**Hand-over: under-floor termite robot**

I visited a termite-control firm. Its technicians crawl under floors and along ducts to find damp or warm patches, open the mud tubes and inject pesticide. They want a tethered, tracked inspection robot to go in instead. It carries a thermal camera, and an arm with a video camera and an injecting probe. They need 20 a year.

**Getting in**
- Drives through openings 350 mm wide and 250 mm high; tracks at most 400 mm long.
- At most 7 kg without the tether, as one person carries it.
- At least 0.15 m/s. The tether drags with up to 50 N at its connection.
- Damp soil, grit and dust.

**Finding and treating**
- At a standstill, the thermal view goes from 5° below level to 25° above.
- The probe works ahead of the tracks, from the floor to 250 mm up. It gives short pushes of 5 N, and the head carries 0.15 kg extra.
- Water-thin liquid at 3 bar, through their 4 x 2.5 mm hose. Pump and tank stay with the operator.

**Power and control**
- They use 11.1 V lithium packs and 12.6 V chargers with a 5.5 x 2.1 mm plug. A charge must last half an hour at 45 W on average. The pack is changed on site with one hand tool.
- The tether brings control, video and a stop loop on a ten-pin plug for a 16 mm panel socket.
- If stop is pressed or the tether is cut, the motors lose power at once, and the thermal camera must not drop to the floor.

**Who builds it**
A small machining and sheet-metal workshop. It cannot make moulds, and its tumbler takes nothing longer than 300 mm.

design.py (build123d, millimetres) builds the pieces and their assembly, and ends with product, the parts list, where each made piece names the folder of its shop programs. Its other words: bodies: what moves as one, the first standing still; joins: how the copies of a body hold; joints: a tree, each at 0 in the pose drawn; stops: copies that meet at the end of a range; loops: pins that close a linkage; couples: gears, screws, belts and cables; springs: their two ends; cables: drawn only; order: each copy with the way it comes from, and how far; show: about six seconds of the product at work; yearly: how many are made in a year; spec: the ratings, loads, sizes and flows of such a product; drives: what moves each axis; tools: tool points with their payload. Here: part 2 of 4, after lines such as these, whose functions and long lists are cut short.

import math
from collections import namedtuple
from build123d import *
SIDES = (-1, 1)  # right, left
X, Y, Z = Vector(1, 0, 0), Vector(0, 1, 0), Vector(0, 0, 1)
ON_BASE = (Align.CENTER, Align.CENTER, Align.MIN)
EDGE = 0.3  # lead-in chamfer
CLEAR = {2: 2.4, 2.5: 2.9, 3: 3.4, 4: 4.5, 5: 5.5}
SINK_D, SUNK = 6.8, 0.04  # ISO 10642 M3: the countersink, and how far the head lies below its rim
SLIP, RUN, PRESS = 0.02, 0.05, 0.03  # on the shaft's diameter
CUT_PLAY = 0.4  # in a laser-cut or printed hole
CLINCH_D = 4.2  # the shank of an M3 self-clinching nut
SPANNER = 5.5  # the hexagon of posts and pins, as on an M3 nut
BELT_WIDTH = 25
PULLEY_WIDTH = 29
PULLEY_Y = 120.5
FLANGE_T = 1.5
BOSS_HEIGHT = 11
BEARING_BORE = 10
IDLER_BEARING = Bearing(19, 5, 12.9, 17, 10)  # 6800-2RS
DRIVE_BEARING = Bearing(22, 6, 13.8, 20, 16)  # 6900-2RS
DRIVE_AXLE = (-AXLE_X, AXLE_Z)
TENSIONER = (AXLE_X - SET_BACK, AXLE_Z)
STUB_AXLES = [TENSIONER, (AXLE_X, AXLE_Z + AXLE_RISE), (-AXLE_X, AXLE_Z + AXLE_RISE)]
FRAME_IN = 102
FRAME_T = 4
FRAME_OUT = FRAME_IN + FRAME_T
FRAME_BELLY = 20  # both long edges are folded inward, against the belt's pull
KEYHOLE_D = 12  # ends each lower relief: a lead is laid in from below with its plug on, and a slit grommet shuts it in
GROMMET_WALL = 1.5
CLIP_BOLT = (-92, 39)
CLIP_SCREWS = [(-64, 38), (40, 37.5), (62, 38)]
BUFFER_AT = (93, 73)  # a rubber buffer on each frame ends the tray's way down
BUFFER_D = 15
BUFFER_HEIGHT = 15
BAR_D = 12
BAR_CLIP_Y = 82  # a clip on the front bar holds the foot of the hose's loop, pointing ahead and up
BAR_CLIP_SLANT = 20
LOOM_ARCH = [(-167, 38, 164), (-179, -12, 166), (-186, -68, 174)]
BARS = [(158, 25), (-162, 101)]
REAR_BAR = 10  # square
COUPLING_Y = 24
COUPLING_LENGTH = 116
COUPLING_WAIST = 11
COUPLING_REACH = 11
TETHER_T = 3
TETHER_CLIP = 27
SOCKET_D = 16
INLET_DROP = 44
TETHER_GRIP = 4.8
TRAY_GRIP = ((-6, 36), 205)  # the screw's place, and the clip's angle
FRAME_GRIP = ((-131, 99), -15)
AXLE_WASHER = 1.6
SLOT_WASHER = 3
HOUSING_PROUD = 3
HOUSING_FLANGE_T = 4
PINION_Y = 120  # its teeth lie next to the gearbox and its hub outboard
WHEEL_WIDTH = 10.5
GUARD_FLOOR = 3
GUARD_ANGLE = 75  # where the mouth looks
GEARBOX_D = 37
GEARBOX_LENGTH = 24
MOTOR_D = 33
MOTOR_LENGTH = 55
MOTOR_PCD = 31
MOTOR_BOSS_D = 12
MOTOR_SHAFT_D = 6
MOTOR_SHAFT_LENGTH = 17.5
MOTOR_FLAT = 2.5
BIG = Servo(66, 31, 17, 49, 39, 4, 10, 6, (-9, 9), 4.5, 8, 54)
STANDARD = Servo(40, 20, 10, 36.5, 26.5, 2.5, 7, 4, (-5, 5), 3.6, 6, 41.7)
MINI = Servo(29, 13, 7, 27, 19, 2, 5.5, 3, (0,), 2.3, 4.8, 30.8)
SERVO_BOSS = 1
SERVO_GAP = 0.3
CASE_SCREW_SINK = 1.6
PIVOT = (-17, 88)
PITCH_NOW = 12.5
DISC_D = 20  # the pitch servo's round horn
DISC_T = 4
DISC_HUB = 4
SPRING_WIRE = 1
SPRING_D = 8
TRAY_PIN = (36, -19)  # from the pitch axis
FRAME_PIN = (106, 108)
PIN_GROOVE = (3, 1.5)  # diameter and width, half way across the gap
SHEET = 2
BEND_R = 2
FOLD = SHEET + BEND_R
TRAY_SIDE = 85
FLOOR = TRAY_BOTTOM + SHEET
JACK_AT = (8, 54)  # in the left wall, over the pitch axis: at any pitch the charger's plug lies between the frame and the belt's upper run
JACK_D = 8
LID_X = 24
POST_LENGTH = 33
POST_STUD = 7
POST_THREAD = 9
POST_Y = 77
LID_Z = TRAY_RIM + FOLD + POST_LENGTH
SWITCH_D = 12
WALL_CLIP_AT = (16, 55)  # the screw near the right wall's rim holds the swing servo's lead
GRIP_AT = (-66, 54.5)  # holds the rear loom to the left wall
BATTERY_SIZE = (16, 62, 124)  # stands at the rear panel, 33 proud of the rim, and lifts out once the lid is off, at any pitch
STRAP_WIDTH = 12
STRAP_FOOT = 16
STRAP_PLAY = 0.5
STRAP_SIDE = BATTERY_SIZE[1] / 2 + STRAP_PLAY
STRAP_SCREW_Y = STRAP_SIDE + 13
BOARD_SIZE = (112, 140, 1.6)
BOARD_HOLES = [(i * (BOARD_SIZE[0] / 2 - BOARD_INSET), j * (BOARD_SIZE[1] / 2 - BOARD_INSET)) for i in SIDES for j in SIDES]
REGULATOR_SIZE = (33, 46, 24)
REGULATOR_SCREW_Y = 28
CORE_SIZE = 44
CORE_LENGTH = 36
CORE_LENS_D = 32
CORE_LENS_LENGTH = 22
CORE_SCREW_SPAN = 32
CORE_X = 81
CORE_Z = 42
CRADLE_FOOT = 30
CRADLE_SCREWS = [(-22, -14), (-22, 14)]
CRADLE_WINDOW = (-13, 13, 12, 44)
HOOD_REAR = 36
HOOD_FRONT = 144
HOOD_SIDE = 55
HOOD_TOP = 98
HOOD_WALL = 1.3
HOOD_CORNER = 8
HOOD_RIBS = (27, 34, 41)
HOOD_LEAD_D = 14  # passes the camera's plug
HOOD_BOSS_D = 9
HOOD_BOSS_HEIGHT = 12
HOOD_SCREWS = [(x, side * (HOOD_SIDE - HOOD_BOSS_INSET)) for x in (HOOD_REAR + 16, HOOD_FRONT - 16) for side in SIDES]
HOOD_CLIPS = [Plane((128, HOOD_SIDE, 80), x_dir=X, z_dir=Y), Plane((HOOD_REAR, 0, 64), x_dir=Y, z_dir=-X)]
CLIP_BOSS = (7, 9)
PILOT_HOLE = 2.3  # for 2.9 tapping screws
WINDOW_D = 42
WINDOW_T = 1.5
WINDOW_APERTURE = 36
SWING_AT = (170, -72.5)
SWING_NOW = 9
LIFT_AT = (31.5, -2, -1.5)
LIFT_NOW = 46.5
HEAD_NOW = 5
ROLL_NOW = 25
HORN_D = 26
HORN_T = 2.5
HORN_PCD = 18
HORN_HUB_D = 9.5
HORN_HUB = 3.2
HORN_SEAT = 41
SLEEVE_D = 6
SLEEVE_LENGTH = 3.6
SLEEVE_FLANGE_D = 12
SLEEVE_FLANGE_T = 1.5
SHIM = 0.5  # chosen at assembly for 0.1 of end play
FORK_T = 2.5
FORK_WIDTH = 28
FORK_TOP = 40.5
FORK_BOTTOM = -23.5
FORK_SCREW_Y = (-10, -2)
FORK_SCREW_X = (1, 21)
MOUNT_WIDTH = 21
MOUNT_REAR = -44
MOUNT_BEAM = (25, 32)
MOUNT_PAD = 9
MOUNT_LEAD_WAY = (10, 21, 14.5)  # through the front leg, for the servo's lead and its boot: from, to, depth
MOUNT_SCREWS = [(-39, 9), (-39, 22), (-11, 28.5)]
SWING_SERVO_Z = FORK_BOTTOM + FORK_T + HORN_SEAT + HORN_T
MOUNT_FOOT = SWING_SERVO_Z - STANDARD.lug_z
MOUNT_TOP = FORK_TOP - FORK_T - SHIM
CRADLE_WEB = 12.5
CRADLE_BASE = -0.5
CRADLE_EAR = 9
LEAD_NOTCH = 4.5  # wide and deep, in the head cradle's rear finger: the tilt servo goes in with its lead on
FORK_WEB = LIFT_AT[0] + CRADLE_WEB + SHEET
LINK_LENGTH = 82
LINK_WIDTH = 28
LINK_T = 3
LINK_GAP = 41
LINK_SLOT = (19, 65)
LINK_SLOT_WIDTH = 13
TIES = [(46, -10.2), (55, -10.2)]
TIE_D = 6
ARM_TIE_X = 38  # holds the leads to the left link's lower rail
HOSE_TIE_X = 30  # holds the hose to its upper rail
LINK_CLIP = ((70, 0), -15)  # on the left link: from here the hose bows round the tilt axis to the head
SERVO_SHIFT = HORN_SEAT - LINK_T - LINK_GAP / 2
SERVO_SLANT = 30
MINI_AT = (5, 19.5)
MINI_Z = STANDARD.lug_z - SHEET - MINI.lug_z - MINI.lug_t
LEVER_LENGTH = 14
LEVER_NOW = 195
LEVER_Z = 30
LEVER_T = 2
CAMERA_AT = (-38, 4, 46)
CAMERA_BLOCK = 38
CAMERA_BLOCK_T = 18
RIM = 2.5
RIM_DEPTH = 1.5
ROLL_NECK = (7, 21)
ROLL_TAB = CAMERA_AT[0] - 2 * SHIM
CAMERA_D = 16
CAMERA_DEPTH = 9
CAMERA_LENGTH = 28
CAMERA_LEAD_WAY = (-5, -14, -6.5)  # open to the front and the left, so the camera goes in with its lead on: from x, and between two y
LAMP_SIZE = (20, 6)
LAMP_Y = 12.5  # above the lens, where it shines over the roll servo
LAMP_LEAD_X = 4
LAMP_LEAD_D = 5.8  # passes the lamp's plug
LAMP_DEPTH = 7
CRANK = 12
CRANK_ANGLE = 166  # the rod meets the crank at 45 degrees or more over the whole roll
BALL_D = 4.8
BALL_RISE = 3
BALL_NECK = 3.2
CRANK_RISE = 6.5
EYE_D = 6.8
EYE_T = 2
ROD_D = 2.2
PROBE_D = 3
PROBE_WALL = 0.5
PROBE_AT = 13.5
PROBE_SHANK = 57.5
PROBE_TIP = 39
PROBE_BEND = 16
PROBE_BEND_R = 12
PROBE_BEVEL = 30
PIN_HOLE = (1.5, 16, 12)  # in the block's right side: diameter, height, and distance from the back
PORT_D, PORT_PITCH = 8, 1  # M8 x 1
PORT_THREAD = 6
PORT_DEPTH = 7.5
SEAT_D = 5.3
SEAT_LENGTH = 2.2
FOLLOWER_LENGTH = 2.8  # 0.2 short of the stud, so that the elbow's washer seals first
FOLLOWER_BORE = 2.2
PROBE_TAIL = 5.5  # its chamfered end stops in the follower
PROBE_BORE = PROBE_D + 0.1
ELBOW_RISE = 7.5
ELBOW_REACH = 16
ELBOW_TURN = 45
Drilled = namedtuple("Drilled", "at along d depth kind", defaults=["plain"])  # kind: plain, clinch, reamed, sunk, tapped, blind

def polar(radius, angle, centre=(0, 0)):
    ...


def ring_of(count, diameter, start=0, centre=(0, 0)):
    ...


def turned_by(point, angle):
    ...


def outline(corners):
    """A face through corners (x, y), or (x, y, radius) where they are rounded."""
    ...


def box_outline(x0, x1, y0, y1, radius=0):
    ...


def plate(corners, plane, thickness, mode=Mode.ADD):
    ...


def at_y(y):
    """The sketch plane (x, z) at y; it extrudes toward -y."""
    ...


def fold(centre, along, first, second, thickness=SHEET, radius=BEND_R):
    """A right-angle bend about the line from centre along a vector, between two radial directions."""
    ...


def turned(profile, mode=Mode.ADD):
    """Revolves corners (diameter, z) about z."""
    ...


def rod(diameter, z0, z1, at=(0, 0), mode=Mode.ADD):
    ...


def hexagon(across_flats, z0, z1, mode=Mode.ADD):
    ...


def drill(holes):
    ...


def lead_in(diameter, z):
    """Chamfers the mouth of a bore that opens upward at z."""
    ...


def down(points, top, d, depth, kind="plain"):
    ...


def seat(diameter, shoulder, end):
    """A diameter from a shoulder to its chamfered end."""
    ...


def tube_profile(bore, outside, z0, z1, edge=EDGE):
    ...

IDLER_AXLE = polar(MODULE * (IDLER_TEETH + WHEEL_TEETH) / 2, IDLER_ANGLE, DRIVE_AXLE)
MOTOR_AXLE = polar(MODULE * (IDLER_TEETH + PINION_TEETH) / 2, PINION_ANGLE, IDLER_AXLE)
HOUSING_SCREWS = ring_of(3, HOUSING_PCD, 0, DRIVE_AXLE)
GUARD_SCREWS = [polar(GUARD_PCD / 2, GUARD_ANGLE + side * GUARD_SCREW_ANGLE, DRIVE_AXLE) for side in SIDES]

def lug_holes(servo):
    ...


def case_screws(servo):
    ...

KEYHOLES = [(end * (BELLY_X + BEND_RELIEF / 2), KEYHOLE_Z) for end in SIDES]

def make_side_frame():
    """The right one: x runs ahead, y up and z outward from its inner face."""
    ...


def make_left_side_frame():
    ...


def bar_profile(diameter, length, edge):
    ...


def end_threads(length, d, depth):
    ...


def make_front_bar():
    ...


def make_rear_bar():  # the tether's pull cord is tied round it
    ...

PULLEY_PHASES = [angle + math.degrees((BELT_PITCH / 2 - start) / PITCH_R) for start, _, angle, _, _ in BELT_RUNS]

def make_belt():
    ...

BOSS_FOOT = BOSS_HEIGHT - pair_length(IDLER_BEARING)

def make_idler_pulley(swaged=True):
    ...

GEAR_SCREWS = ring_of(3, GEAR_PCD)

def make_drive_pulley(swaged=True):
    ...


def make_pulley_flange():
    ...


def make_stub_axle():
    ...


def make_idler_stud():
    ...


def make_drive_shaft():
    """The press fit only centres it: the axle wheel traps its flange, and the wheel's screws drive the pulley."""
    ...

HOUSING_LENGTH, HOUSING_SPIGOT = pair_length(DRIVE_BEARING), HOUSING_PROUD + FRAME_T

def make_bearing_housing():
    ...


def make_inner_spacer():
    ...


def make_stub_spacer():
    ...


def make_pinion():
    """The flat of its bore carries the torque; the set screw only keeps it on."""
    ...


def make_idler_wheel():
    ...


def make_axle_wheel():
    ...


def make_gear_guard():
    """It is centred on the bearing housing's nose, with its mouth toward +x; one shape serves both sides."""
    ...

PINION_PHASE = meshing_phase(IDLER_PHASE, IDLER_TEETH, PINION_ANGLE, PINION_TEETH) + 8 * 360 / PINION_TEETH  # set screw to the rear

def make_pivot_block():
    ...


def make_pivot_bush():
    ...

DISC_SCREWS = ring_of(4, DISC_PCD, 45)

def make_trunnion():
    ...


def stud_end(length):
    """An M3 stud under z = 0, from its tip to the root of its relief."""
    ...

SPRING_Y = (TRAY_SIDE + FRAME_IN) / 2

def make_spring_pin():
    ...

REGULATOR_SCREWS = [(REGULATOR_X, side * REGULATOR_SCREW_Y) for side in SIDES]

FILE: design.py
# The post is hexagon bar and stands on z = 0; the profile chamfers its corners
POST_PROFILE = [*stud_end(POST_STUD), (SPANNER - 0.2, 0), (SPANNER + 1, 0.6), (SPANNER + 1, POST_LENGTH - 0.6), (SPANNER - 0.2, POST_LENGTH), (0, POST_LENGTH)]
POST_HOLE = Drilled((0, 0, POST_LENGTH), -Z, 3, POST_THREAD, "blind")


def make_post():
    with BuildPart() as post:
        hexagon(SPANNER, -POST_STUD, POST_LENGTH)
        turned(POST_PROFILE, Mode.INTERSECT)
        drill([POST_HOLE])
    return post.part


STRAP_TOP = BATTERY_SIZE[0] + STRAP_PLAY
STRAP_HOLES = down([(0, side * STRAP_SCREW_Y) for side in SIDES], SHEET, CLEAR[3], SHEET)


def make_battery_strap():
    top, half = STRAP_TOP, STRAP_WIDTH / 2
    with BuildPart() as strap:
        plate(box_outline(-half, half, BEND_R - STRAP_SIDE, STRAP_SIDE - BEND_R), Plane.XY.offset(top), SHEET)
        for side in SIDES:
            heel, toe = side * (STRAP_SIDE + FOLD), side * (STRAP_SIDE + SHEET + STRAP_FOOT)
            fold((-half, side * (STRAP_SIDE - BEND_R), top - BEND_R), X * STRAP_WIDTH, side * Y, Z)
            plate(box_outline(-half, half, FOLD, top - BEND_R), at_y(side * STRAP_SIDE + SHEET * (side > 0)), SHEET)
            fold((-half, heel, FOLD), X * STRAP_WIDTH, -side * Y, -Z)
            plate([(-half, heel), (-half, toe, 3), (half, toe, 3), (half, heel)], Plane.XY, SHEET)
        drill(STRAP_HOLES)
    return strap.part


CORE_SCREWS = ring_of(4, CORE_SCREW_SPAN * math.sqrt(2), 45)


def make_camera_cradle():
    half, middle = CORE_SIZE / 2, CORE_Z - FLOOR
    with BuildPart() as cradle:
        plate([(-FOLD, -half), (-CRADLE_FOOT, -half, 4), (-CRADLE_FOOT, half, 4), (-FOLD, half)], Plane.XY, SHEET)
        fold((-FOLD, -half, FOLD), Y * CORE_SIZE, X, -Z)
        plate([(-half, FOLD), (half, FOLD), (half, middle + half, 4), (-half, middle + half, 4)], Plane.YZ.offset(-SHEET), SHEET)
        plate(box_outline(*CRADLE_WINDOW, 5), Plane.YZ.offset(-SHEET), SHEET, Mode.SUBTRACT)
        drill([*down(CRADLE_SCREWS, SHEET, CLEAR[3], SHEET), Drilled((0, 0, middle), -X, 18, SHEET)])
        drill([Drilled((0, y, middle + z), -X, CLEAR[3], SHEET) for y, z in CORE_SCREWS])
    return cradle.part


def make_camera_housing():
    height, middle = HOOD_TOP - FLOOR, CORE_Z - FLOOR
    with BuildPart() as hood:
        plate(box_outline(HOOD_REAR, HOOD_FRONT, -HOOD_SIDE, HOOD_SIDE, HOOD_CORNER), Plane.XY, height)
        fillet(hood.edges().group_by(Axis.Z)[-1], 2)
        plate(box_outline(HOOD_REAR + HOOD_WALL, HOOD_FRONT - HOOD_WALL, HOOD_WALL - HOOD_SIDE, HOOD_SIDE - HOOD_WALL, HOOD_CORNER - HOOD_WALL), Plane.XY,
              height - HOOD_WALL, Mode.SUBTRACT)
        for y in (side * rib for side in SIDES for rib in HOOD_RIBS):
            plate(box_outline(y - 1.5, y + 1.5, 4, height - 4, 1), Plane.YZ.offset(HOOD_FRONT), 1)
        for spot in HOOD_SCREWS:
            rod(HOOD_BOSS_D, 0, HOOD_BOSS_HEIGHT, spot)
            rod(PILOT_HOLE, 0, HOOD_BOSS_HEIGHT, spot, Mode.SUBTRACT)
        with Locations([Pos(0, 0, -FLOOR) * clip.location * Rot(180, 0, 0) for clip in HOOD_CLIPS]):
            Cylinder(CLIP_BOSS[0] / 2, CLIP_BOSS[1], align=ON_BASE)
            Cylinder(PILOT_HOLE / 2, CLIP_BOSS[1], align=ON_BASE, mode=Mode.SUBTRACT)
        with Locations(Plane((HOOD_FRONT, 0, middle), z_dir=-X)):
            Cylinder(WINDOW_D / 2 + 2, 2 * WINDOW_T, align=ON_BASE)
        drill([Drilled((HOOD_FRONT, 0, middle), -X, WINDOW_D + CUT_PLAY, WINDOW_T), Drilled((HOOD_FRONT, 0, middle), -X, WINDOW_APERTURE, 2 * WINDOW_T)])
        drill([Drilled((HOOD_REAR, 0, middle), X, HOOD_LEAD_D, HOOD_WALL)])
    return hood.part


def make_controller_board():
    with BuildPart() as board:
        with BuildSketch():
            Rectangle(*BOARD_SIZE[:2])
            with Locations(BOARD_HOLES):
                Circle(1.6, mode=Mode.SUBTRACT)
        extrude(amount=BOARD_SIZE[2])
    return board.part


# ---------------------------------------------------------------- arm

SERVO_REAR, SERVO_FRONT = -STANDARD.nose, STANDARD.length - STANDARD.nose
MOUNT_OUTLINE = [(MOUNT_REAR, MOUNT_FOOT, 1), (-SERVO_FRONT - 0.5, MOUNT_FOOT), (-SERVO_FRONT - 0.5, MOUNT_BEAM[0], 4.4),
                 (STANDARD.nose + 0.5, MOUNT_BEAM[0], 4.4),
                 (STANDARD.nose + 0.5, MOUNT_FOOT), (STANDARD.nose + STANDARD.lug_reach, MOUNT_FOOT, 1), (STANDARD.nose + STANDARD.lug_reach, MOUNT_TOP, 4),
                 (-MOUNT_PAD, MOUNT_TOP, 3), (-MOUNT_PAD - 5, MOUNT_BEAM[1], 5), (MOUNT_REAR, MOUNT_BEAM[1], 3)]
MOUNT_NOTCH = box_outline(STANDARD.nose - 5, STANDARD.nose + STANDARD.lug_reach + 5, *MOUNT_LEAD_WAY[:2], 4)
MOUNT_SIDE_HOLES = down(MOUNT_SCREWS, MOUNT_WIDTH, 3, 7.5, "blind")
MOUNT_EDGE_HOLES = [*(Drilled((-x, MOUNT_FOOT, MOUNT_WIDTH / 2 + y), Y, 3, 6.5, "blind") for x, y in lug_holes(STANDARD)),
                    Drilled((0, MOUNT_TOP, MOUNT_WIDTH / 2), -Y, 3, 6.5, "blind")]


def make_swing_mount():
    with BuildPart() as mount:
        plate(MOUNT_OUTLINE, Plane.XY, MOUNT_WIDTH)
        plate(MOUNT_NOTCH, Plane.XY, MOUNT_LEAD_WAY[2], Mode.SUBTRACT)
        drill([*MOUNT_SIDE_HOLES, *MOUNT_EDGE_HOLES])
    return mount.part


HORN_SCREWS = ring_of(4, HORN_PCD, 45)
FORK_SCREWS = [(y, LIFT_AT[2] + x) for x in FORK_SCREW_X for y in FORK_SCREW_Y]
FORK_WEB_HOLES = [Drilled((FORK_WEB + FORK_T, y, z), -X, CLEAR[3], FORK_T) for y, z in FORK_SCREWS]
HORN_BRACKET_HOLES = [*FORK_WEB_HOLES[:2], *(Drilled((x, y, FORK_BOTTOM), Z, CLEAR[2.5], FORK_T) for x, y in HORN_SCREWS)]
TOP_LINK_HOLES = [*FORK_WEB_HOLES[2:], *down([(0, 0)], FORK_TOP, SLEEVE_D, FORK_T, "reamed")]


def fork_half(face, way):
    """One cheek of the swing fork, with its outer face at that height, and its flange for the lift cradle."""
    half, root, heel = FORK_WIDTH / 2, FORK_WEB - FORK_T, face - way * 2 * FORK_T
    split = LIFT_AT[2] + sum(FORK_SCREW_X) / 2 + way * 0.5
    plate([(root, -half), (root, half), (-half, half, half), (-half, -half, half)], Plane.XY.offset(face - FORK_T * (way > 0)), FORK_T)
    fold((root, -half, heel), Y * FORK_WIDTH, X, way * Z, FORK_T, FORK_T)
    plate([(-half, heel), (half, heel), (half, split, 2), (-half, split, 2)], Plane.YZ.offset(FORK_WEB), FORK_T)


def make_horn_bracket():
    with BuildPart() as bracket:
        fork_half(FORK_BOTTOM, -1)
        rod(7, FORK_BOTTOM, FORK_BOTTOM + FORK_T, mode=Mode.SUBTRACT)
        drill(HORN_BRACKET_HOLES)
    return bracket.part


def make_top_link():
    with BuildPart() as link:
        fork_half(FORK_TOP, 1)
        drill(TOP_LINK_HOLES)
    return link.part


CRADLE_ENDS = (SERVO_REAR - STANDARD.lug_reach, SERVO_FRONT + STANDARD.lug_reach)
CRADLE_FINGERS = ((CRADLE_ENDS[0], SERVO_REAR - SERVO_GAP), (SERVO_FRONT + SERVO_GAP, CRADLE_ENDS[1]))
CRADLE_LUG_Z, CRADLE_ROOT = STANDARD.lug_z - SHEET, CRADLE_WEB - BEND_R
CRADLE_HOLES = [*down(lug_holes(STANDARD), STANDARD.lug_z, CLEAR[3], SHEET), Drilled((0, 0, CRADLE_BASE - SHEET), Z, 3, SHEET, "clinch")]


def cradle_web(side):
    """The web beside a standard servo, with its bends toward the lugs and toward the idle pivot."""
    low, high = CRADLE_BASE + BEND_R, CRADLE_LUG_Z - BEND_R
    plate([(CRADLE_ENDS[0], low, 3), (CRADLE_ENDS[1], low, 3), (CRADLE_ENDS[1], high), (CRADLE_ENDS[0], high)],
          at_y(side * CRADLE_WEB + SHEET * (side > 0)), SHEET)
    fold((-CRADLE_EAR, side * CRADLE_ROOT, low), X * 2 * CRADLE_EAR, side * Y, -Z)
    for x0, x1 in CRADLE_FINGERS:
        fold((x0, side * CRADLE_ROOT, high), X * (x1 - x0), side * Y, Z)


LIFT_CRADLE_HOLES = [*CRADLE_HOLES, *(Drilled((x, CRADLE_WEB + SHEET, y - LIFT_AT[1] + SERVO_SHIFT), -Y, CLINCH_D, SHEET, "clinch")
                                      for x in FORK_SCREW_X for y in FORK_SCREW_Y)]


def make_lift_cradle():
    with BuildPart() as cradle:
        cradle_web(1)
        for x0, x1 in CRADLE_FINGERS:
            plate([(x0, CRADLE_ROOT), (x0, -CRADLE_EAR, 2), (x1, -CRADLE_EAR, 2), (x1, CRADLE_ROOT)], Plane.XY.offset(CRADLE_LUG_Z), SHEET)
        plate([(-CRADLE_EAR, CRADLE_ROOT), (-CRADLE_EAR, -CRADLE_EAR, CRADLE_EAR), (CRADLE_EAR, -CRADLE_EAR, CRADLE_EAR), (CRADLE_EAR, CRADLE_ROOT)],
              Plane.XY.offset(CRADLE_BASE - SHEET), SHEET)
        drill(LIFT_CRADLE_HOLES)
    return cradle.part


def link_holes(right):
    horn, pivot = (LINK_LENGTH, 0) if right else (0, LINK_LENGTH)
    ties = down(TIES, LINK_T, 3, LINK_T, "tapped") if right else [*down(TIES, LINK_T, CLEAR[3], LINK_T), *down([LINK_CLIP[0]], LINK_T, 3, LINK_T, "tapped")]
    return [*down([(pivot, 0)], LINK_T, SLEEVE_D, LINK_T, "reamed"), *down([(horn, 0)], LINK_T, HORN_HUB_D + 0.3, LINK_T),
            *down([(horn + x, y) for x, y in HORN_SCREWS], LINK_T, 2.5, LINK_T, "tapped"), *ties]


def slotted_link(right):
    with BuildPart() as link:
        with BuildSketch():
            with Locations((LINK_LENGTH / 2, 0)):
                SlotCenterToCenter(LINK_LENGTH, LINK_WIDTH)
            with Locations((sum(LINK_SLOT) / 2, 0)):
                RectangleRounded(LINK_SLOT[1] - LINK_SLOT[0], LINK_SLOT_WIDTH, 3, mode=Mode.SUBTRACT)
        extrude(amount=LINK_T)
        drill(link_holes(right))
    return link.part


def make_right_link():
    return slotted_link(True)


def make_left_link():
    return slotted_link(False)


TIE_PROFILE, TIE_HOLES = bar_profile(TIE_D, LINK_GAP, EDGE), end_threads(LINK_GAP, 3, 7)


def make_link_tie():
    with BuildPart() as tie:
        turned(TIE_PROFILE)
        drill(TIE_HOLES)
    return tie.part


SLEEVE_BORE = 3.1
SLEEVE_OUTSIDE = [*reversed(seat(SLEEVE_D - RUN, SLEEVE_LENGTH, 0)), *seat(SLEEVE_FLANGE_D, SLEEVE_LENGTH, SLEEVE_LENGTH + SLEEVE_FLANGE_T)]


def make_pivot_sleeve():
    with BuildPart() as sleeve:
        turned([(SLEEVE_BORE, 0), *SLEEVE_OUTSIDE, (SLEEVE_BORE, SLEEVE_LENGTH + SLEEVE_FLANGE_T)])
    return sleeve.part


def in_cradle(x, z, *radius):
    """A point of the head's side view, seen from the tilt servo."""
    return (*turned_by((x, z), -SERVO_SLANT), *radius)


MINI_SCREWS = [(MINI_AT[0] + x, MINI_AT[1] + y) for x, y in lug_holes(MINI)]
HEAD_FORWARD, HEAD_UP, ROLL_Z = Vector(in_cradle(1, 0)), Vector(in_cradle(0, 1)), SERVO_SHIFT - CAMERA_AT[1]
HEAD_CRADLE_HOLES = [*CRADLE_HOLES, *down(MINI_SCREWS, STANDARD.lug_z, 2, SHEET, "tapped"),
                     Drilled((*in_cradle(ROLL_TAB - SHEET, CAMERA_AT[2]), ROLL_Z), HEAD_FORWARD, SLEEVE_D, SHEET, "reamed")]


def make_head_cradle():
    (rear, rear_in), (front_in, front) = CRADLE_FINGERS
    mini_rear, mini_front = MINI_AT[0] - MINI.nose - SERVO_GAP, MINI_AT[0] - MINI.nose + MINI.length + SERVO_GAP
    rail, top = (STANDARD.width / 2 + SERVO_GAP, MINI_AT[1] - MINI.width / 2 - SERVO_GAP), MINI_AT[1] + 3.5
    neck, low = ROLL_TAB + BEND_R, CRADLE_BASE + BEND_R
    with BuildPart() as cradle:
        cradle_web(-1)
        plate([(rear, -CRADLE_ROOT), (rear_in, -CRADLE_ROOT), (rear_in, rail[0], 1), (front_in, rail[0], 1), (front_in, -CRADLE_ROOT), (front, -CRADLE_ROOT),
               (front, rail[0], 4), (mini_front + 6, top, 3), (mini_front, top), (mini_front, rail[1], 1), (mini_rear, rail[1], 1), (mini_rear, top),
               (mini_rear - 6, top, 3), (rear, rail[0], 4)],
              Plane.XY.offset(CRADLE_LUG_Z), SHEET)
        plate([(-CRADLE_EAR, -CRADLE_ROOT), (CRADLE_EAR, -CRADLE_ROOT), (CRADLE_EAR, CRADLE_EAR, 6), in_cradle(-9, ROLL_NECK[1], 5),
               in_cradle(neck, ROLL_NECK[1]),
               in_cradle(neck, ROLL_NECK[0]), in_cradle(neck + 10, ROLL_NECK[0], 5), (-CRADLE_EAR, 0, 5)], Plane.XY.offset(CRADLE_BASE - SHEET), SHEET)
        fold((*in_cradle(neck, ROLL_NECK[0]), low), HEAD_UP * (ROLL_NECK[1] - ROLL_NECK[0]), -HEAD_FORWARD, -Z)
        crown = CAMERA_AT[2] + CRADLE_EAR
        plate([(ROLL_NECK[0], low), (ROLL_NECK[1], low), (ROLL_NECK[1], ROLL_Z - CRADLE_EAR, 1), (crown, ROLL_Z - CRADLE_EAR, CRADLE_EAR),
               (crown, ROLL_Z + CRADLE_EAR, CRADLE_EAR), (ROLL_NECK[0], ROLL_Z + CRADLE_EAR, 6)],
              Plane(HEAD_FORWARD * (ROLL_TAB - SHEET), x_dir=HEAD_UP, z_dir=HEAD_FORWARD), SHEET)
        with BuildSketch(Plane.XY.offset(CRADLE_LUG_Z)):
            with Locations((SERVO_REAR, 0)):
                SlotOverall(2 * LEAD_NOTCH, LEAD_NOTCH)
        extrude(amount=SHEET, mode=Mode.SUBTRACT)
        rod(5, CRADLE_BASE - SHEET, CRADLE_BASE, MINI_SCREWS[0], Mode.SUBTRACT)  # lets a driver reach the roll servo's screw
        drill(HEAD_CRADLE_HOLES)
    return cradle.part


# The camera block looks along its +z; +y is up and +x is to the left
BLOCK_HALF, RECESS_Z = CAMERA_BLOCK / 2, CAMERA_BLOCK_T - RIM_DEPTH
CAMERA_Z, LAMP_Z = CAMERA_BLOCK_T - CAMERA_DEPTH, CAMERA_BLOCK_T - LAMP_DEPTH
CAMERA_OUTLINE = box_outline(-BLOCK_HALF, BLOCK_HALF, -BLOCK_HALF, BLOCK_HALF, 2)
CAMERA_RECESS = box_outline(RIM - BLOCK_HALF, BLOCK_HALF - RIM, RIM - BLOCK_HALF, BLOCK_HALF - RIM, 2.5)
LAMP_POCKET = box_outline(-LAMP_SIZE[0] / 2, LAMP_SIZE[0] / 2, LAMP_Y - LAMP_SIZE[1] / 2, LAMP_Y + LAMP_SIZE[1] / 2, 2.5)
LEAD_POCKET, LEAD_Z = box_outline(CAMERA_LEAD_WAY[0], BLOCK_HALF + 4, *CAMERA_LEAD_WAY[1:], 2.5), CAMERA_Z + 1
CRANK_AT, SET_SCREW_Z = polar(CRANK, CRANK_ANGLE), CAMERA_Z + 4
PORT_AT, PORT_CORE, SEAT_FLOOR = (PROBE_AT, PROBE_AT), PORT_D - PORT_PITCH, PORT_DEPTH + SEAT_LENGTH
PROBE_HOLE = Drilled((*PORT_AT, 0), Z, PROBE_BORE, RECESS_Z)
CAMERA_FACE_HOLES = [Drilled((*CRANK_AT, RECESS_Z), -Z, 2, 5.5, "blind"), Drilled((LAMP_LEAD_X, LAMP_Y, LAMP_Z), -Z, LAMP_LEAD_D, LAMP_Z)]
CAMERA_SIDE_HOLES = [Drilled((0, 0, 0), Z, 3, 6, "blind"), Drilled((-BLOCK_HALF, *PIN_HOLE[1:]), X, PIN_HOLE[0], 2),
                     Drilled((BLOCK_HALF, 0, SET_SCREW_Z), -X, 3, BLOCK_HALF - CAMERA_D / 2 + 1, "tapped"),
                     Drilled((BLOCK_HALF, PROBE_AT, SET_SCREW_Z), -X, 3, BLOCK_HALF - PROBE_AT, "tapped")]


def make_camera_block():
    with BuildPart() as block:
        plate(CAMERA_OUTLINE, Plane.XY, CAMERA_BLOCK_T)
        plate(CAMERA_RECESS, Plane.XY.offset(RECESS_Z), RIM_DEPTH, Mode.SUBTRACT)
        plate(LAMP_POCKET, Plane.XY.offset(LAMP_Z), LAMP_DEPTH, Mode.SUBTRACT)
        plate(LEAD_POCKET, Plane.XY.offset(LEAD_Z), CAMERA_BLOCK_T, Mode.SUBTRACT)
        rod(CAMERA_D, CAMERA_Z, CAMERA_BLOCK_T, mode=Mode.SUBTRACT)
        lead_in(CAMERA_D, RECESS_Z)
        for diameter, depth in ((PORT_D, PORT_THREAD), (PORT_CORE, PORT_DEPTH), (SEAT_D, SEAT_FLOOR)):
            rod(diameter, 0, depth, PORT_AT, Mode.SUBTRACT)
        with Locations((*PORT_AT, PORT_DEPTH)):
            Cone(SEAT_D / 2 + EDGE, SEAT_D / 2, EDGE, align=ON_BASE, mode=Mode.SUBTRACT)
        drill([PROBE_HOLE, *CAMERA_FACE_HOLES, *CAMERA_SIDE_HOLES])
    return block.part


FOLLOWER_D, FOLLOWER_STOP = PORT_CORE - 0.1, PROBE_TAIL - PORT_DEPTH + FOLLOWER_LENGTH
FOLLOWER_OUTSIDE = tube_profile(FOLLOWER_BORE, FOLLOWER_D, 0, FOLLOWER_LENGTH)[1:5]


def make_seal_follower():
    with BuildPart() as follower:
        turned([(FOLLOWER_BORE, 0), *FOLLOWER_OUTSIDE, (PROBE_BORE, FOLLOWER_LENGTH), (PROBE_BORE, FOLLOWER_STOP), (FOLLOWER_BORE, FOLLOWER_STOP)])
    return follower.part


# The probe's point is its origin, and it runs back along +x
PROBE_KNEE = polar(PROBE_BEND_R, PROBE_BEND - 90, (PROBE_TIP, PROBE_BEND_R))
PROBE_HEEL = polar(PROBE_SHANK, PROBE_BEND, PROBE_KNEE)


def make_probe():
    with BuildPart() as probe:
        with BuildLine(Plane.XZ):
            tip = Line((0, 0), (PROBE_TIP, 0))
            JernArc(tip @ 1, tip % 1, PROBE_BEND_R, PROBE_BEND)
            Line(PROBE_KNEE, PROBE_HEEL)
        with BuildSketch(Plane.YZ):
            Circle(PROBE_D / 2)
            Circle(PROBE_D / 2 - PROBE_WALL, mode=Mode.SUBTRACT)
        sweep()
        chamfer(probe.faces().filter_by(GeomType.PLANE).sort_by(Axis.X)[-1].outer_wire().edges(), EDGE)
        low = -PROBE_D / 2
        plate([(0, low), polar(3 * PROBE_D, PROBE_BEVEL, (0, low)), (0, PROBE_D)], at_y(PROBE_D), 2 * PROBE_D, Mode.SUBTRACT)
    return probe.part


# ---------------------------------------------------------------- bought parts

HEADS = {("ISO7380", 2.5): (4.7, 1.4), ("ISO7380", 3): (5.7, 1.65), ("ISO7380", 4): (7.6, 2.2), ("ISO7380", 5): (9.5, 2.75),
         ("ISO7045", 2): (4, 1.6), ("TAPPING", 2.9): (5.5, 2.4)}
NUTS = {3: (5.5, 2.4, 4), 4: (7, 3.2, 5), 5: (8, 4.7, 6.2), 6: (10, 5.2, 7), 8: (13, 4)}

def make_screw(standard, d, length):
    tip = [(0, -length), (0.76 * d, -length), (d, 0.12 * d - length)]
    with BuildPart() as screw:
        if standard == "ISO4026":
            top = 0
            turned([*tip, (d, 0), (0, 0)])
        elif standard == "ISO10642":
            top = 0
            turned([*tip, (d, -0.62 * d), (2.24 * d, 0), (0, 0)])
        else:
            head, top = HEADS[standard, d]
            crown = [(head, 0.15 * top), (0.9 * head, 0.4 * top), (0.4 * head, top)] if standard == "ISO7380" else [(head, 0.45 * top), (0.58 * head, top)]
            turned([*tip, (d, 0), (head, 0), *crown, (0, top)])
        if standard in ("ISO7045", "TAPPING"):
            with Locations((0, 0, top)):
                Box(0.8 * d, 0.2 * d, top, mode=Mode.SUBTRACT)
                Box(0.2 * d, 0.8 * d, top, mode=Mode.SUBTRACT)
        else:
            hexagon(0.55 * d, top - 0.35 * d, top, Mode.SUBTRACT)
    return screw.part


def make_nut(d, across_flats, height, collar=0):
    bevel = 0.08 * across_flats
    with BuildPart() as nut:
        hexagon(across_flats, 0, height)
        turned([(d, 0), (across_flats, 0), (1.16 * across_flats, bevel), (1.16 * across_flats, height - bevel), (across_flats, height), (d, height)],
               Mode.INTERSECT)
        if collar:
            turned([(d, height), (0.94 * across_flats, height), (0.8 * across_flats, collar), (d, collar)])
    return nut.part


def make_clinch_nut():
    with BuildPart() as nut:
        turned([(3, -0.9), (CLINCH_D, -0.9), (CLINCH_D, 0), (6.3, 0), (6.3, 1.5), (3, 1.5)])
    return nut.part


def make_clinch_stud(length):
    with BuildPart() as stud:
        turned([(0, 0), *seat(3, 0, length), (0, length)])
    return stud.part


def make_ring(bore, outside, height):
    with BuildPart() as ring:
        turned([(bore, 0), (outside, 0), (outside, height), (bore, height)])
    return ring.part


def make_races(bearing):
    """Inner and outer ring."""
    races = []
    for bore, outside in ((BEARING_BORE, bearing.inner_ring), (bearing.inner_ring + 0.4, bearing.outside)):
        with BuildPart() as race:
            turned(tube_profile(bore, outside, 0, bearing.width, 0.2))
        races.append(race.part)
    return races


def make_o_ring(bore, cord):
    with BuildPart() as ring:
        Torus((bore + cord) / 2, cord / 2)
    return ring.part


def make_counter_spring(span):
    """Hooked in the grooves of two pins, at z = 0 and at span."""
    radius = (SPRING_D - SPRING_WIRE) / 2
    loop = radius - (SPRING_WIRE + PIN_GROOVE[0]) / 2
    with BuildPart() as spring:
        turned(box_outline(SPRING_D - 2 * SPRING_WIRE, SPRING_D, loop + radius - SPRING_WIRE, span - loop - radius + SPRING_WIRE))
        with Locations((0, 0, loop), (0, 0, span - loop)):
            Torus(radius, SPRING_WIRE / 2, rotation=(0, 90, 0))
    return spring.part


def make_buffer():
    with BuildPart() as buffer:
        turned(bar_profile(BUFFER_D, BUFFER_HEIGHT, 0.05))
        rod(4, 0, 5, mode=Mode.SUBTRACT)
    return buffer.part


def make_gearmotor():
    with BuildPart() as motor:
        boss = MOTOR_BOSS_D - RUN
        turned([(0, -MOTOR_LENGTH - 2), (10, -MOTOR_LENGTH - 2), (10, -MOTOR_LENGTH), (MOTOR_D - 2, -MOTOR_LENGTH), (MOTOR_D, 1 - MOTOR_LENGTH),
                (MOTOR_D, -GEARBOX_LENGTH),
                (GEARBOX_D, -GEARBOX_LENGTH), (GEARBOX_D, 0), *seat(boss, 0, FRAME_T - 0.5), (MOTOR_SHAFT_D + RUN, FRAME_T - 0.5),
                (MOTOR_SHAFT_D + RUN, -8), (0, -8)])
        drill(down(ring_of(6, MOTOR_PCD), 0, 3, 6))
    return motor.part


def make_gearmotor_shaft():
    with BuildPart() as shaft:
        turned([(0, -7.9), *seat(MOTOR_SHAFT_D - SLIP, -7.9, MOTOR_SHAFT_LENGTH), (0, MOTOR_SHAFT_LENGTH)])
        plate(box_outline(MOTOR_FLAT, MOTOR_SHAFT_D, -MOTOR_SHAFT_D, MOTOR_SHAFT_D), Plane.XY.offset(FRAME_T + 1), MOTOR_SHAFT_LENGTH, Mode.SUBTRACT)
    return shaft.part


def make_servo(servo):
    rear, front, half = -servo.nose, servo.length - servo.nose, servo.width / 2
    with BuildPart() as case:
        plate(box_outline(rear, front, -half, half, 2), Plane.XY, servo.height)
        chamfer(case.edges().group_by(Axis.Z)[-1], 0.8)
        for z in (0.16 * servo.height, servo.lug_z - 2.5):  # seams of the three-piece case
            seam = outline(box_outline(rear - 1, front + 1, -half - 1, half + 1)) - outline(box_outline(rear + 0.3, front - 0.3, 0.3 - half, half - 0.3, 1.7))
            extrude(Plane.XY.offset(z) * seam, amount=0.5, dir=Z, mode=Mode.SUBTRACT)
        plate(box_outline(rear - servo.lug_reach, front + servo.lug_reach, 0.5 - half, half - 0.5, 2), Plane.XY.offset(servo.lug_z), servo.lug_t)
        rod(2 * servo.spline_d, servo.height, servo.height + SERVO_BOSS)
        rod(servo.spline_d + RUN, servo.height - 6, servo.height + SERVO_BOSS, mode=Mode.SUBTRACT)
        drill(down(lug_holes(servo), servo.lug_z + servo.lug_t, servo.hole_d, servo.lug_t))
        if servo is not MINI:
            drill([Drilled((x, y, 0), Z, d, depth) for x, y in case_screws(servo) for d, depth in ((4.3, CASE_SCREW_SINK), (2, 23))])
    return case.part


def spline(diameter):
    """The 25-tooth servo spline."""
    return [polar(diameter / 2 - 0.3 * (k % 2), 7.2 * k) for k in range(50)]


def make_servo_output(servo, thread):
    start = servo.height + SERVO_BOSS
    with BuildPart() as output:
        rod(servo.spline_d, servo.height - 5.9, start)
        plate(spline(servo.spline_d), Plane.XY.offset(start), servo.spline_top - start)
        rod(thread, servo.spline_top - 6, servo.spline_top, mode=Mode.SUBTRACT)
    return output.part


def make_pitch_horn():  # it has no centre screw
    with BuildPart() as horn:
        turned([(0, -DISC_HUB), *reversed(seat(10.5, 0, -DISC_HUB)), *seat(DISC_D - RUN, 0, DISC_T), (0, DISC_T)])
        plate(spline(BIG.spline_d + SLIP), Plane.XY.offset(-DISC_HUB), DISC_HUB, Mode.SUBTRACT)
        drill(down(DISC_SCREWS, DISC_T, 3, DISC_T))
    return horn.part


def make_horn():
    with BuildPart() as horn:
        turned([(3.2, -HORN_HUB), *reversed(seat(HORN_HUB_D, 0, -HORN_HUB)), *seat(HORN_D, 0, HORN_T), (3.2, HORN_T)])
        plate(spline(STANDARD.spline_d + SLIP), Plane.XY.offset(-HORN_HUB), HORN_HUB + STANDARD.spline_top - HORN_SEAT, Mode.SUBTRACT)
        drill([*down(HORN_SCREWS, HORN_T, 2.7, HORN_T), *down(ring_of(4, HORN_PCD), HORN_T, 2.5, HORN_T)])
    return horn.part


def make_lever():
    hub = MINI.height + SERVO_BOSS + 0.2 - LEVER_Z
    with BuildPart() as lever:
        rod(9, 0, LEVER_T)
        plate([(0, -4), (LEVER_LENGTH + 2.6, -2.5, 2.4), (LEVER_LENGTH + 2.6, 2.5, 2.4), (0, 4)], Plane.XY, LEVER_T)
        rod(7.5, hub, 0)
        plate(spline(MINI.spline_d + SLIP), Plane.XY.offset(hub), MINI.spline_top - LEVER_Z - hub, Mode.SUBTRACT)
        drill(down([(0, 0), (LEVER_LENGTH, 0)], LEVER_T, 2.1, LEVER_T))
    return lever.part


def make_link_ball(rise, bore):
    with BuildPart() as ball:
        with Locations((0, 0, rise)):
            Sphere(BALL_D / 2)
        rod(3, 0, rise + BALL_NECK)
        rod(bore, 0, rise + BALL_D, mode=Mode.SUBTRACT)
    return ball.part


def make_push_rod(length):
    with BuildPart() as link:
        rod(ROD_D, 0, length)
        for z, turn in ((0, (90, 0, 0)), (length, (0, 90, 0))):
            with Locations((0, 0, z)):
                Cylinder(EYE_D / 2, EYE_T, rotation=turn)
                Sphere(BALL_D / 2 + 0.03, mode=Mode.SUBTRACT)
    return link.part


def make_video_camera():
    body = CAMERA_D - RUN
    with BuildPart() as camera:
        turned([(0, 0), (body, 0), (body, 18), (14, 18), (14, 21), *seat(body, 21, CAMERA_LENGTH), (11, CAMERA_LENGTH), (8, CAMERA_LENGTH - 2),
                (0, CAMERA_LENGTH - 1.2)])
    return camera.part


def make_lamp():
    length, width = LAMP_SIZE[0] / 2 - 0.1, LAMP_SIZE[1] / 2 - 0.1
    with BuildPart() as lamp:
        plate(box_outline(-length, length, -width, width, 2.5), Plane.XY, 3.5)
        with Locations((-5, 0, 3.5), (5, 0, 3.5)):
            Sphere(2.4)
    return lamp.part


def make_thermal_camera():
    with BuildPart() as core:
        plate(box_outline(-CORE_SIZE / 2, CORE_SIZE / 2, -CORE_SIZE / 2, CORE_SIZE / 2, 3), Plane.XY, CORE_LENGTH)
        front = CORE_LENGTH + CORE_LENS_LENGTH
        turned([(0, CORE_LENGTH), *seat(CORE_LENS_D, CORE_LENGTH, front), (26, front), (24, front - 3), (0, front - 2)])
        drill([Drilled((x, y, 0), Z, 3, 6) for x, y in CORE_SCREWS])
    return core.part


def make_slab(length, width, height, radius=0):
    with BuildPart() as slab:
        plate(box_outline(-length / 2, length / 2, -width / 2, width / 2, radius), Plane.XY, height)
    return slab.part


def make_battery():
    with BuildPart() as pack:
        Box(*BATTERY_SIZE, align=ON_BASE)
        fillet(pack.edges().filter_by(Axis.Z), 3)
    return pack.part


def make_regulator():
    with BuildPart() as regulator:
        Box(*REGULATOR_SIZE, align=ON_BASE)
        plate(box_outline(-6, 6, -REGULATOR_SCREW_Y - 4, REGULATOR_SCREW_Y + 4, 3), Plane.XY, SHEET)
        drill(down([(0, y) for _, y in REGULATOR_SCREWS], SHEET, CLEAR[3], SHEET))
    return regulator.part


def make_switch():
    with BuildPart() as switch:
        plate(box_outline(-8, 8, -14, 14, 1), Plane.XY.offset(-17), 17)
        for y in (-9, 9):
            plate(box_outline(-3, 3, y - 0.4, y + 0.4), Plane.XY.offset(-24), 7)
        turned([(0, 0), (SWITCH_D, 0), (SWITCH_D, 9), (9, 11), (5, 12), (6, 22), (4, 24), (0, 24.5)])
    return switch.part


def make_socket():
    with BuildPart() as socket:
        turned([(0, -13), (12, -13), (12, -9), (SOCKET_D, -9), (SOCKET_D, 0), (19, 0), (19, 2), (SOCKET_D, 2), (SOCKET_D, 8), (13, 8), (13, 1), (0, 1)])
        plate(box_outline(5.5, 7, -0.8, 0.8), Plane.XY.offset(1), 7)
        for spot in [*ring_of(9, 8.5, 20), (0, 0)]:
            rod(1, 1, 6, spot)
    return socket.part


def make_jack():
    with BuildPart() as jack:
        turned([(0, -13), (6.5, -13), (6.5, -8), (JACK_D, -8), (JACK_D, 0), (10, 0), (10, 2), (5.8, 2), (5.8, -8), (2, -8), (2, 0), (0, 0)])
    return jack.part


def make_grommet():
    bore, lip = KEYHOLE_D - 2 * GROMMET_WALL, KEYHOLE_D + 2 * GROMMET_WALL
    with BuildPart() as grommet:
        turned([(bore + 2, -1), (lip, -1), (lip, 0), (KEYHOLE_D, 0), (KEYHOLE_D, FRAME_T), (lip, FRAME_T), (lip, FRAME_T + 1), (bore + 2, FRAME_T + 1),
                (bore, FRAME_T - 0.5), (bore, 0.5)])
    return grommet.part


def make_elbow(thread_d, stud):
    """A swivel elbow on a hexagon, its stud toward -z; along +x a union nut clamps the hose on a barb."""
    arm = Plane((0, 0, ELBOW_RISE), z_dir=X)
    with BuildPart() as elbow:
        turned([(0, -stud), *reversed(seat(thread_d, 0, -stud)), *seat(7, 0, ELBOW_RISE + 3.5), (0, ELBOW_RISE + 3.5)])
        hexagon(thread_d + 2, 0, 3)
        with Locations(arm):
            Cylinder(2.8, ELBOW_REACH, align=ON_BASE)
        plate(ring_of(6, 8.1), arm.offset(ELBOW_REACH / 2), ELBOW_REACH / 2)
        drill([Drilled((0, 0, -stud), Z, 2.5, stud + ELBOW_RISE + 1.5), Drilled((0, 0, ELBOW_RISE), X, 2.4, ELBOW_REACH)])
    return elbow.part


def make_p_clip(bundle, bolt, reach):
    width = 1.5 * bolt + 2.5
    with BuildPart() as clip:
        plate(box_outline(-width / 2, width / 2, -width / 2, reach), Plane.XY, 2)
        with Locations(Plane((0, reach, bundle / 2 + 1), z_dir=X)):
            Cylinder(bundle / 2 + 1, width)
            Cylinder(bundle / 2, width, mode=Mode.SUBTRACT)
        rod(bolt + 0.2, 0, 2, mode=Mode.SUBTRACT)
    return clip.part


def make_cable_tie(depth, width, wires, radius=0):
    """Drawn round a bar of that section and the wires that lie beside it on +x."""
    near, far, half, band = -depth / 2, depth / 2 + wires, width / 2, Plane.XY.offset(-2)
    with BuildPart() as tie:
        plate(box_outline(near - 1, far + 1, -half - 1, half + 1, radius + 1), band, 4)
        plate(box_outline(far, far + 4.5, -2.5, 2.5), band, 4)
        plate(box_outline(near, far, -half, half, radius), band, 4, Mode.SUBTRACT)
    return tie.part


def make_coupling():
    end = COUPLING_LENGTH / 2
    with BuildPart() as coupling:
        turned([(0, -end), (6, -end), (8, 10 - end), (13, 14 - end), (14, -3.6), (COUPLING_WAIST, -3.6), (COUPLING_WAIST, 3.6), (13, 3.6), (12, end - 10),
                (7, end), (0, end)])
    return coupling.part


# ---------------------------------------------------------------- places

def place(point, z=Z, x=None):
    return Location(Plane(Vector(point), x_dir=x, z_dir=z))


def outward(side, centre, y, phase=0):
    """On a side frame, with z pointing away from the middle and x at an angle in the side view."""
    x, z = polar(1, phase)
    return place((centre[0], side * y, centre[1]), side * Y, (x, 0, z))


def inward(side, centre, y, phase=0):
    return outward(side, centre, y, phase) * Rot(180, 0, 0)


def pitched(angle):
    return Rot(0, -angle, 0)


FLIP = Rot(180, 0, 0)
TRAY = Pos(PIVOT[0], 0, PIVOT[1]) * pitched(PITCH_NOW)
SWING_BASE = TRAY * Pos(*SWING_AT)
SWING = SWING_BASE * Rot(0, 0, SWING_NOW)
UPPER_ARM = SWING * Pos(*LIFT_AT) * pitched(LIFT_NOW)
HEAD = UPPER_ARM * Pos(LINK_LENGTH, 0, 0) * pitched(HEAD_NOW - LIFT_NOW)
CAMERA = HEAD * place(CAMERA_AT, X, Y) * Rot(0, 0, ROLL_NOW)

SWING_SERVO = SWING_BASE * place((0, 0, SWING_SERVO_Z), -Z, -X)
SWING_HORN = SWING * place((0, 0, SWING_SERVO_Z), -Z, X) * Rot(0, 0, 45)
LIFT_SERVO = SWING * Pos(*LIFT_AT) * place((0, -SERVO_SHIFT, 0), Y, Z)
LIFT_HORN = UPPER_ARM * place((0, -SERVO_SHIFT, 0), Y, X)
TILT_SERVO = HEAD * pitched(SERVO_SLANT) * place((0, SERVO_SHIFT, 0), -Y, X)
TILT_HORN = UPPER_ARM * place((LINK_LENGTH, SERVO_SHIFT, 0), -Y, X)
ROLL_SERVO = TILT_SERVO * Pos(*MINI_AT, MINI_Z)
LEVER = ROLL_SERVO * Rot(0, 0, LEVER_NOW - SERVO_SLANT)
ARM_SERVOS, HORNS = [SWING_SERVO, LIFT_SERVO, TILT_SERVO], [SWING_HORN, LIFT_HORN, TILT_HORN]
IDLE_PIVOTS = [SWING_BASE * Pos(0, 0, MOUNT_TOP), *(servo * Pos(0, 0, CRADLE_BASE - SHEET) * FLIP for servo in (LIFT_SERVO, TILT_SERVO)), CAMERA * FLIP]
SHIMS = [(0, 0), (0, SHIM + FORK_T), (1, 0), (2, 0), (3, 0), (3, SHIM), (3, 2 * SHIM + SHEET)]

LEVER_BALL = LEVER * Pos(LEVER_LENGTH, 0, LEVER_Z) * FLIP
CRANK_BALL = CAMERA * Pos(*CRANK_AT, RECESS_Z)
ELBOW = CAMERA * Pos(*PORT_AT) * FLIP * Rot(0, 0, ELBOW_TURN)


def spot(location, x=0, y=0, z=0):
    return (location * Pos(x, y, z)).position


def way(location, x=0, y=0, z=0):
    return (spot(location, x, y, z) - location.position).normalized()


ROD_FOOT, ROD_HEAD = spot(LEVER_BALL, z=BALL_RISE), spot(CRANK_BALL, z=CRANK_RISE)
ROD_WAY = (ROD_HEAD - ROD_FOOT).normalized()
PUSH_ROD = place(ROD_FOOT, ROD_WAY, way(HEAD, y=1).cross(ROD_WAY))
PROBE = (CAMERA * Pos(*PORT_AT, PROBE_TAIL) * Rot(0, 0, -ROLL_NOW) * place((0, 0, 0), Y, -Z) * pitched(-PROBE_BEND)
         * Pos(-PROBE_HEEL[0], 0, -PROBE_HEEL[1]))
PITCH_SERVO_Y = FRAME_OUT + BIG.lug_z + BIG.lug_t
PITCH_SERVOS = [inward(side, PIVOT, PITCH_SERVO_Y, -90) for side in SIDES]
STUBS = [(side, axle, phase) for side in SIDES for axle, phase in zip(STUB_AXLES, PULLEY_PHASES[1:])]
IDLER_PULLEYS = [outward(side, axle, PULLEY_Y, phase) for side, axle, phase in STUBS]
DRIVE_PULLEYS = [outward(side, DRIVE_AXLE, PULLEY_Y, PULLEY_PHASES[0]) for side in SIDES]
HOUSINGS = [inward(side, DRIVE_AXLE, FRAME_OUT + HOUSING_PROUD) for side in SIDES]
IDLER_SEATS = [pulley * Pos(0, 0, BOSS_FOOT + z) for pulley in IDLER_PULLEYS for z in (0, IDLER_BEARING.width + IDLER_BEARING.apart)]
DRIVE_SEATS = [housing * Pos(0, 0, z) for housing in HOUSINGS for z in (0, DRIVE_BEARING.width + DRIVE_BEARING.apart)]
AXLE_ENDS = [*(pulley * Pos(0, 0, BOSS_HEIGHT) for pulley in IDLER_PULLEYS), *(housing * Pos(0, 0, HOUSING_LENGTH) for housing in HOUSINGS)]
FRAME_STUDS = [(side, axle) for side in SIDES for axle in (*STUB_AXLES, IDLER_AXLE)]
PINIONS = [inward(side, MOTOR_AXLE, PINION_Y, PINION_PHASE) for side in SIDES]
THERMAL_CAMERA = TRAY * place((CORE_X, 0, CORE_Z), X, Y)
LID_CLIPS = [TRAY * place((LID_X, side * POST_Y, LID_Z), -Z, side * X) for side in SIDES]
WIRE_CLIP, LEAD_CLIP = inward(-1, CLIP_BOLT, FRAME_IN), outward(-1, CLIP_SCREWS[0], FRAME_OUT, 180)
EDGE_CLIPS = [outward(-1, CLIP_SCREWS[1], FRAME_OUT, 180), inward(-1, CLIP_SCREWS[2], FRAME_IN), outward(1, CLIP_SCREWS[1], FRAME_OUT)]
GROMMETS = [outward(side, KEYHOLES[k], FRAME_IN) for side, k in ((-1, 0), (-1, 1), (1, 1))]
BUFFERS = [Pos(BUFFER_AT[0], side * BUFFER_AT[1], FRAME_BELLY) for side in SIDES]
SPRING_ENDS = [(spot(TRAY, TRAY_PIN[0], side * SPRING_Y, TRAY_PIN[1]), Vector(FRAME_PIN[0], side * SPRING_Y, FRAME_PIN[1])) for side in SIDES]
HOSE_CLIPS = [Pos(BARS[0][0], BAR_CLIP_Y, BARS[0][1]) * pitched(BAR_CLIP_SLANT) * place((0, 0, BAR_D / 2), Z, -X), *(TRAY * clip.location for clip in HOOD_CLIPS),
              UPPER_ARM * outward(1, LINK_CLIP[0], LINK_GAP / 2 + LINK_T, 180 - LINK_CLIP[1])]
HOSE_SLEEVE = [(182, 58.5, 66.5), (165, 58.2, 69.5)]  # shrunk on where the hose passes the tray's corner
HOSE_HUMP = [(52, -61, 75), (73, -61, 84), (90, -60, 68), (100, -59, 36)]  # the hose's slack for swing and lift, along the camera housing's right wall
TETHER_GRIPS = [TRAY * inward(1, TRAY_GRIP[0], TRAY_SIDE - SHEET, TRAY_GRIP[1]), inward(1, FRAME_GRIP[0], FRAME_IN, FRAME_GRIP[1])]
GRIP = TRAY * place((GRIP_AT[0], TRAY_SIDE - SHEET, GRIP_AT[1]), -Y, Z)
WALL_CLIP = TRAY * inward(-1, WALL_CLIP_AT, TRAY_SIDE - SHEET)
JACK = TRAY * outward(1, JACK_AT, TRAY_SIDE)
RAIL = (LINK_WIDTH - LINK_SLOT_WIDTH) / 2
ARM_TIE = (ARM_TIE_X, (LINK_GAP + LINK_T) / 2, (RAIL - LINK_WIDTH) / 2)
HOSE_TIE = (HOSE_TIE_X, ARM_TIE[1], -ARM_TIE[2])
TETHER = place((BARS[1][0] - REAR_BAR / 2, COUPLING_Y, BARS[1][1]), -X, -Y)
LOOM = Edge.make_three_point_arc(*LOOM_ARCH)
INLET = TETHER * Pos(0, -INLET_DROP, 0) * Rot(0, 180, 0)
COUPLING_CLIP = TETHER * Pos(0, TETHER_CLIP, TETHER_T)
COUPLING = COUPLING_CLIP * place((0, COUPLING_REACH, COUPLING_WAIST / 2 + 1), X)

if __name__ == "__main__":
    belt, flange, grommet, buffer, strap = make_belt(), make_pulley_flange(), make_grommet(), make_buffer(), make_battery_strap()
    idler_pulley, drive_pulley, stub, stud, shaft = make_idler_pulley(), make_drive_pulley(), make_stub_axle(), make_idler_stud(), make_drive_shaft()
    housing, inner_spacer, stub_spacer = make_bearing_housing(), make_inner_spacer(), make_stub_spacer()
    (inner_ring, outer_ring), (drive_inner_ring, drive_outer_ring) = make_races(IDLER_BEARING), make_races(DRIVE_BEARING)
    pinion, idler_wheel, axle_wheel, gearmotor, gearmotor_shaft = make_pinion(), make_idler_wheel(), make_axle_wheel(), make_gearmotor(), make_gearmotor_shaft()
    pivot_block, bush, trunnion = make_pivot_block(), make_pivot_bush(), make_trunnion()
    pitch_servo, pitch_output, pitch_horn = make_servo(BIG), make_servo_output(BIG, 3), make_pitch_horn()
    arm_servo, arm_output, horn = make_servo(STANDARD), make_servo_output(STANDARD, 3), make_horn()
    sleeve, tie, post, guard = make_pivot_sleeve(), make_link_tie(), make_post(), make_gear_guard()
    spring_pin, spring, tether_grip = make_spring_pin(), make_counter_spring(math.dist(*SPRING_ENDS[0])), make_p_clip(TETHER_GRIP, 3, 8)
    shim, axle_washer, slot_washer = make_ring(SLEEVE_D + 0.1, SLEEVE_FLANGE_D, SHIM), make_ring(6.4, 12, AXLE_WASHER), make_ring(6.4, 17, SLOT_WASHER)
    loom_clip, clinch_nut, clinch_stud = make_p_clip(4, 3, 8), make_clinch_nut(), make_clinch_stud(12)
    cable_tie, loom_tie = make_cable_tie(BAR_D, BAR_D, 5, BAR_D / 2), make_cable_tie(REAR_BAR, REAR_BAR, 6.5)
    nut = {d: make_nut(d, *sizes) for d, sizes in NUTS.items()}
    button = {size: make_screw("ISO7380", *size) for size in ((2.5, 5), (3, 5), (3, 6), (3, 8), (3, 10), (3, 12), (4, 8), (4, 10), (4, 25), (5, 14))}
    pan = {size: make_screw("ISO7045", *size) for size in ((2, 4), (2, 6), (2, 14), (2, 20))}
    grub = {length: make_screw("ISO4026", 3, length) for length in (4, 5, 8, 10)}
    sunk, tapping = {length: make_screw("ISO10642", 3, length) for length in (6, 8, 10, 16)}, make_screw("TAPPING", 2.9, 9.5)
    assembly = Compound(children=[
        place((0, -FRAME_IN, 0), -Y, X) * make_side_frame(),  # Side frame-1
        place((0, FRAME_IN, 0), -Y, X) * make_left_side_frame(),  # Left side frame-1
        inward(-1, BARS[0], FRAME_IN) * make_front_bar(),  # Front bar-1
        inward(-1, BARS[1], FRAME_IN) * make_rear_bar(),  # Rear bar-1
        *[outward(side, bar, FRAME_OUT) * button[5, 14] for side in SIDES for bar in BARS],  # Bar screw
        *[place((0, side * (PULLEY_Y + PULLEY_WIDTH / 2) + BELT_WIDTH / 2, 0), -Y, X) * belt for side in SIDES],  # Belt
        *[pulley * idler_pulley for pulley in IDLER_PULLEYS],  # Idler pulley
        *[pulley * drive_pulley for pulley in DRIVE_PULLEYS],  # Drive pulley
        *[pulley * Pos(0, 0, z) * flange for pulley in IDLER_PULLEYS + DRIVE_PULLEYS for z in (0, PULLEY_WIDTH - FLANGE_T)],  # Pulley flange
        *[bearing * inner_ring for bearing in IDLER_SEATS],  # Bearing inner ring
        *[bearing * outer_ring for bearing in IDLER_SEATS],  # Bearing outer ring
        *[bearing * drive_inner_ring for bearing in DRIVE_SEATS],  # Drive bearing inner ring
        *[bearing * drive_outer_ring for bearing in DRIVE_SEATS],  # Drive bearing outer ring
        *[bearing * Pos(0, 0, IDLER_BEARING.width) * stub_spacer for bearing in IDLER_SEATS[::2]],  # Stub spacer
        *[end * axle_washer for end in AXLE_ENDS],  # Axle washer
        *[end * Pos(0, 0, AXLE_WASHER) * nut[6] for end in AXLE_ENDS],  # Axle nut
        *[outward(side, axle, FRAME_OUT) * stub for side, axle, _ in STUBS],  # Stub axle
        *[outward(side, IDLER_AXLE, FRAME_OUT) * stud for side in SIDES],  # Idler stud
        *[inward(side, axle, FRAME_IN) * axle_washer for side, axle in FRAME_STUDS if axle != TENSIONER],  # Frame washer
        *[inward(side, TENSIONER, FRAME_IN) * slot_washer for side in SIDES],  # Tensioner washer
        *[inward(side, axle, FRAME_IN - (SLOT_WASHER if axle == TENSIONER else AXLE_WASHER)) * nut[6] for side, axle in FRAME_STUDS],  # Frame nut
        *[pulley * FLIP * shaft for pulley in DRIVE_PULLEYS],  # Drive shaft
        *[seat_of * housing for seat_of in HOUSINGS],  # Bearing housing
        *[seat_of * Pos(0, 0, DRIVE_BEARING.width) * inner_spacer for seat_of in HOUSINGS],  # Inner spacer
        *[inward(side, hole, FRAME_IN - HOUSING_FLANGE_T) * button[3, 8] for side in SIDES for hole in HOUSING_SCREWS],  # Housing screw
        *[pulley * FLIP * axle_wheel for pulley in DRIVE_PULLEYS],  # Axle wheel
        *[pulley * FLIP * Pos(x, y, WHEEL_WIDTH - SUNK) * sunk[16] for pulley in DRIVE_PULLEYS for x, y in GEAR_SCREWS],  # Wheel screw
        *[outward(side, DRIVE_AXLE, FRAME_OUT, GUARD_ANGLE) * guard for side in SIDES],  # Gear guard
        *[outward(side, hole, FRAME_OUT + GUARD_FLOOR - SUNK) * sunk[6] for side in SIDES for hole in GUARD_SCREWS],  # Guard screw
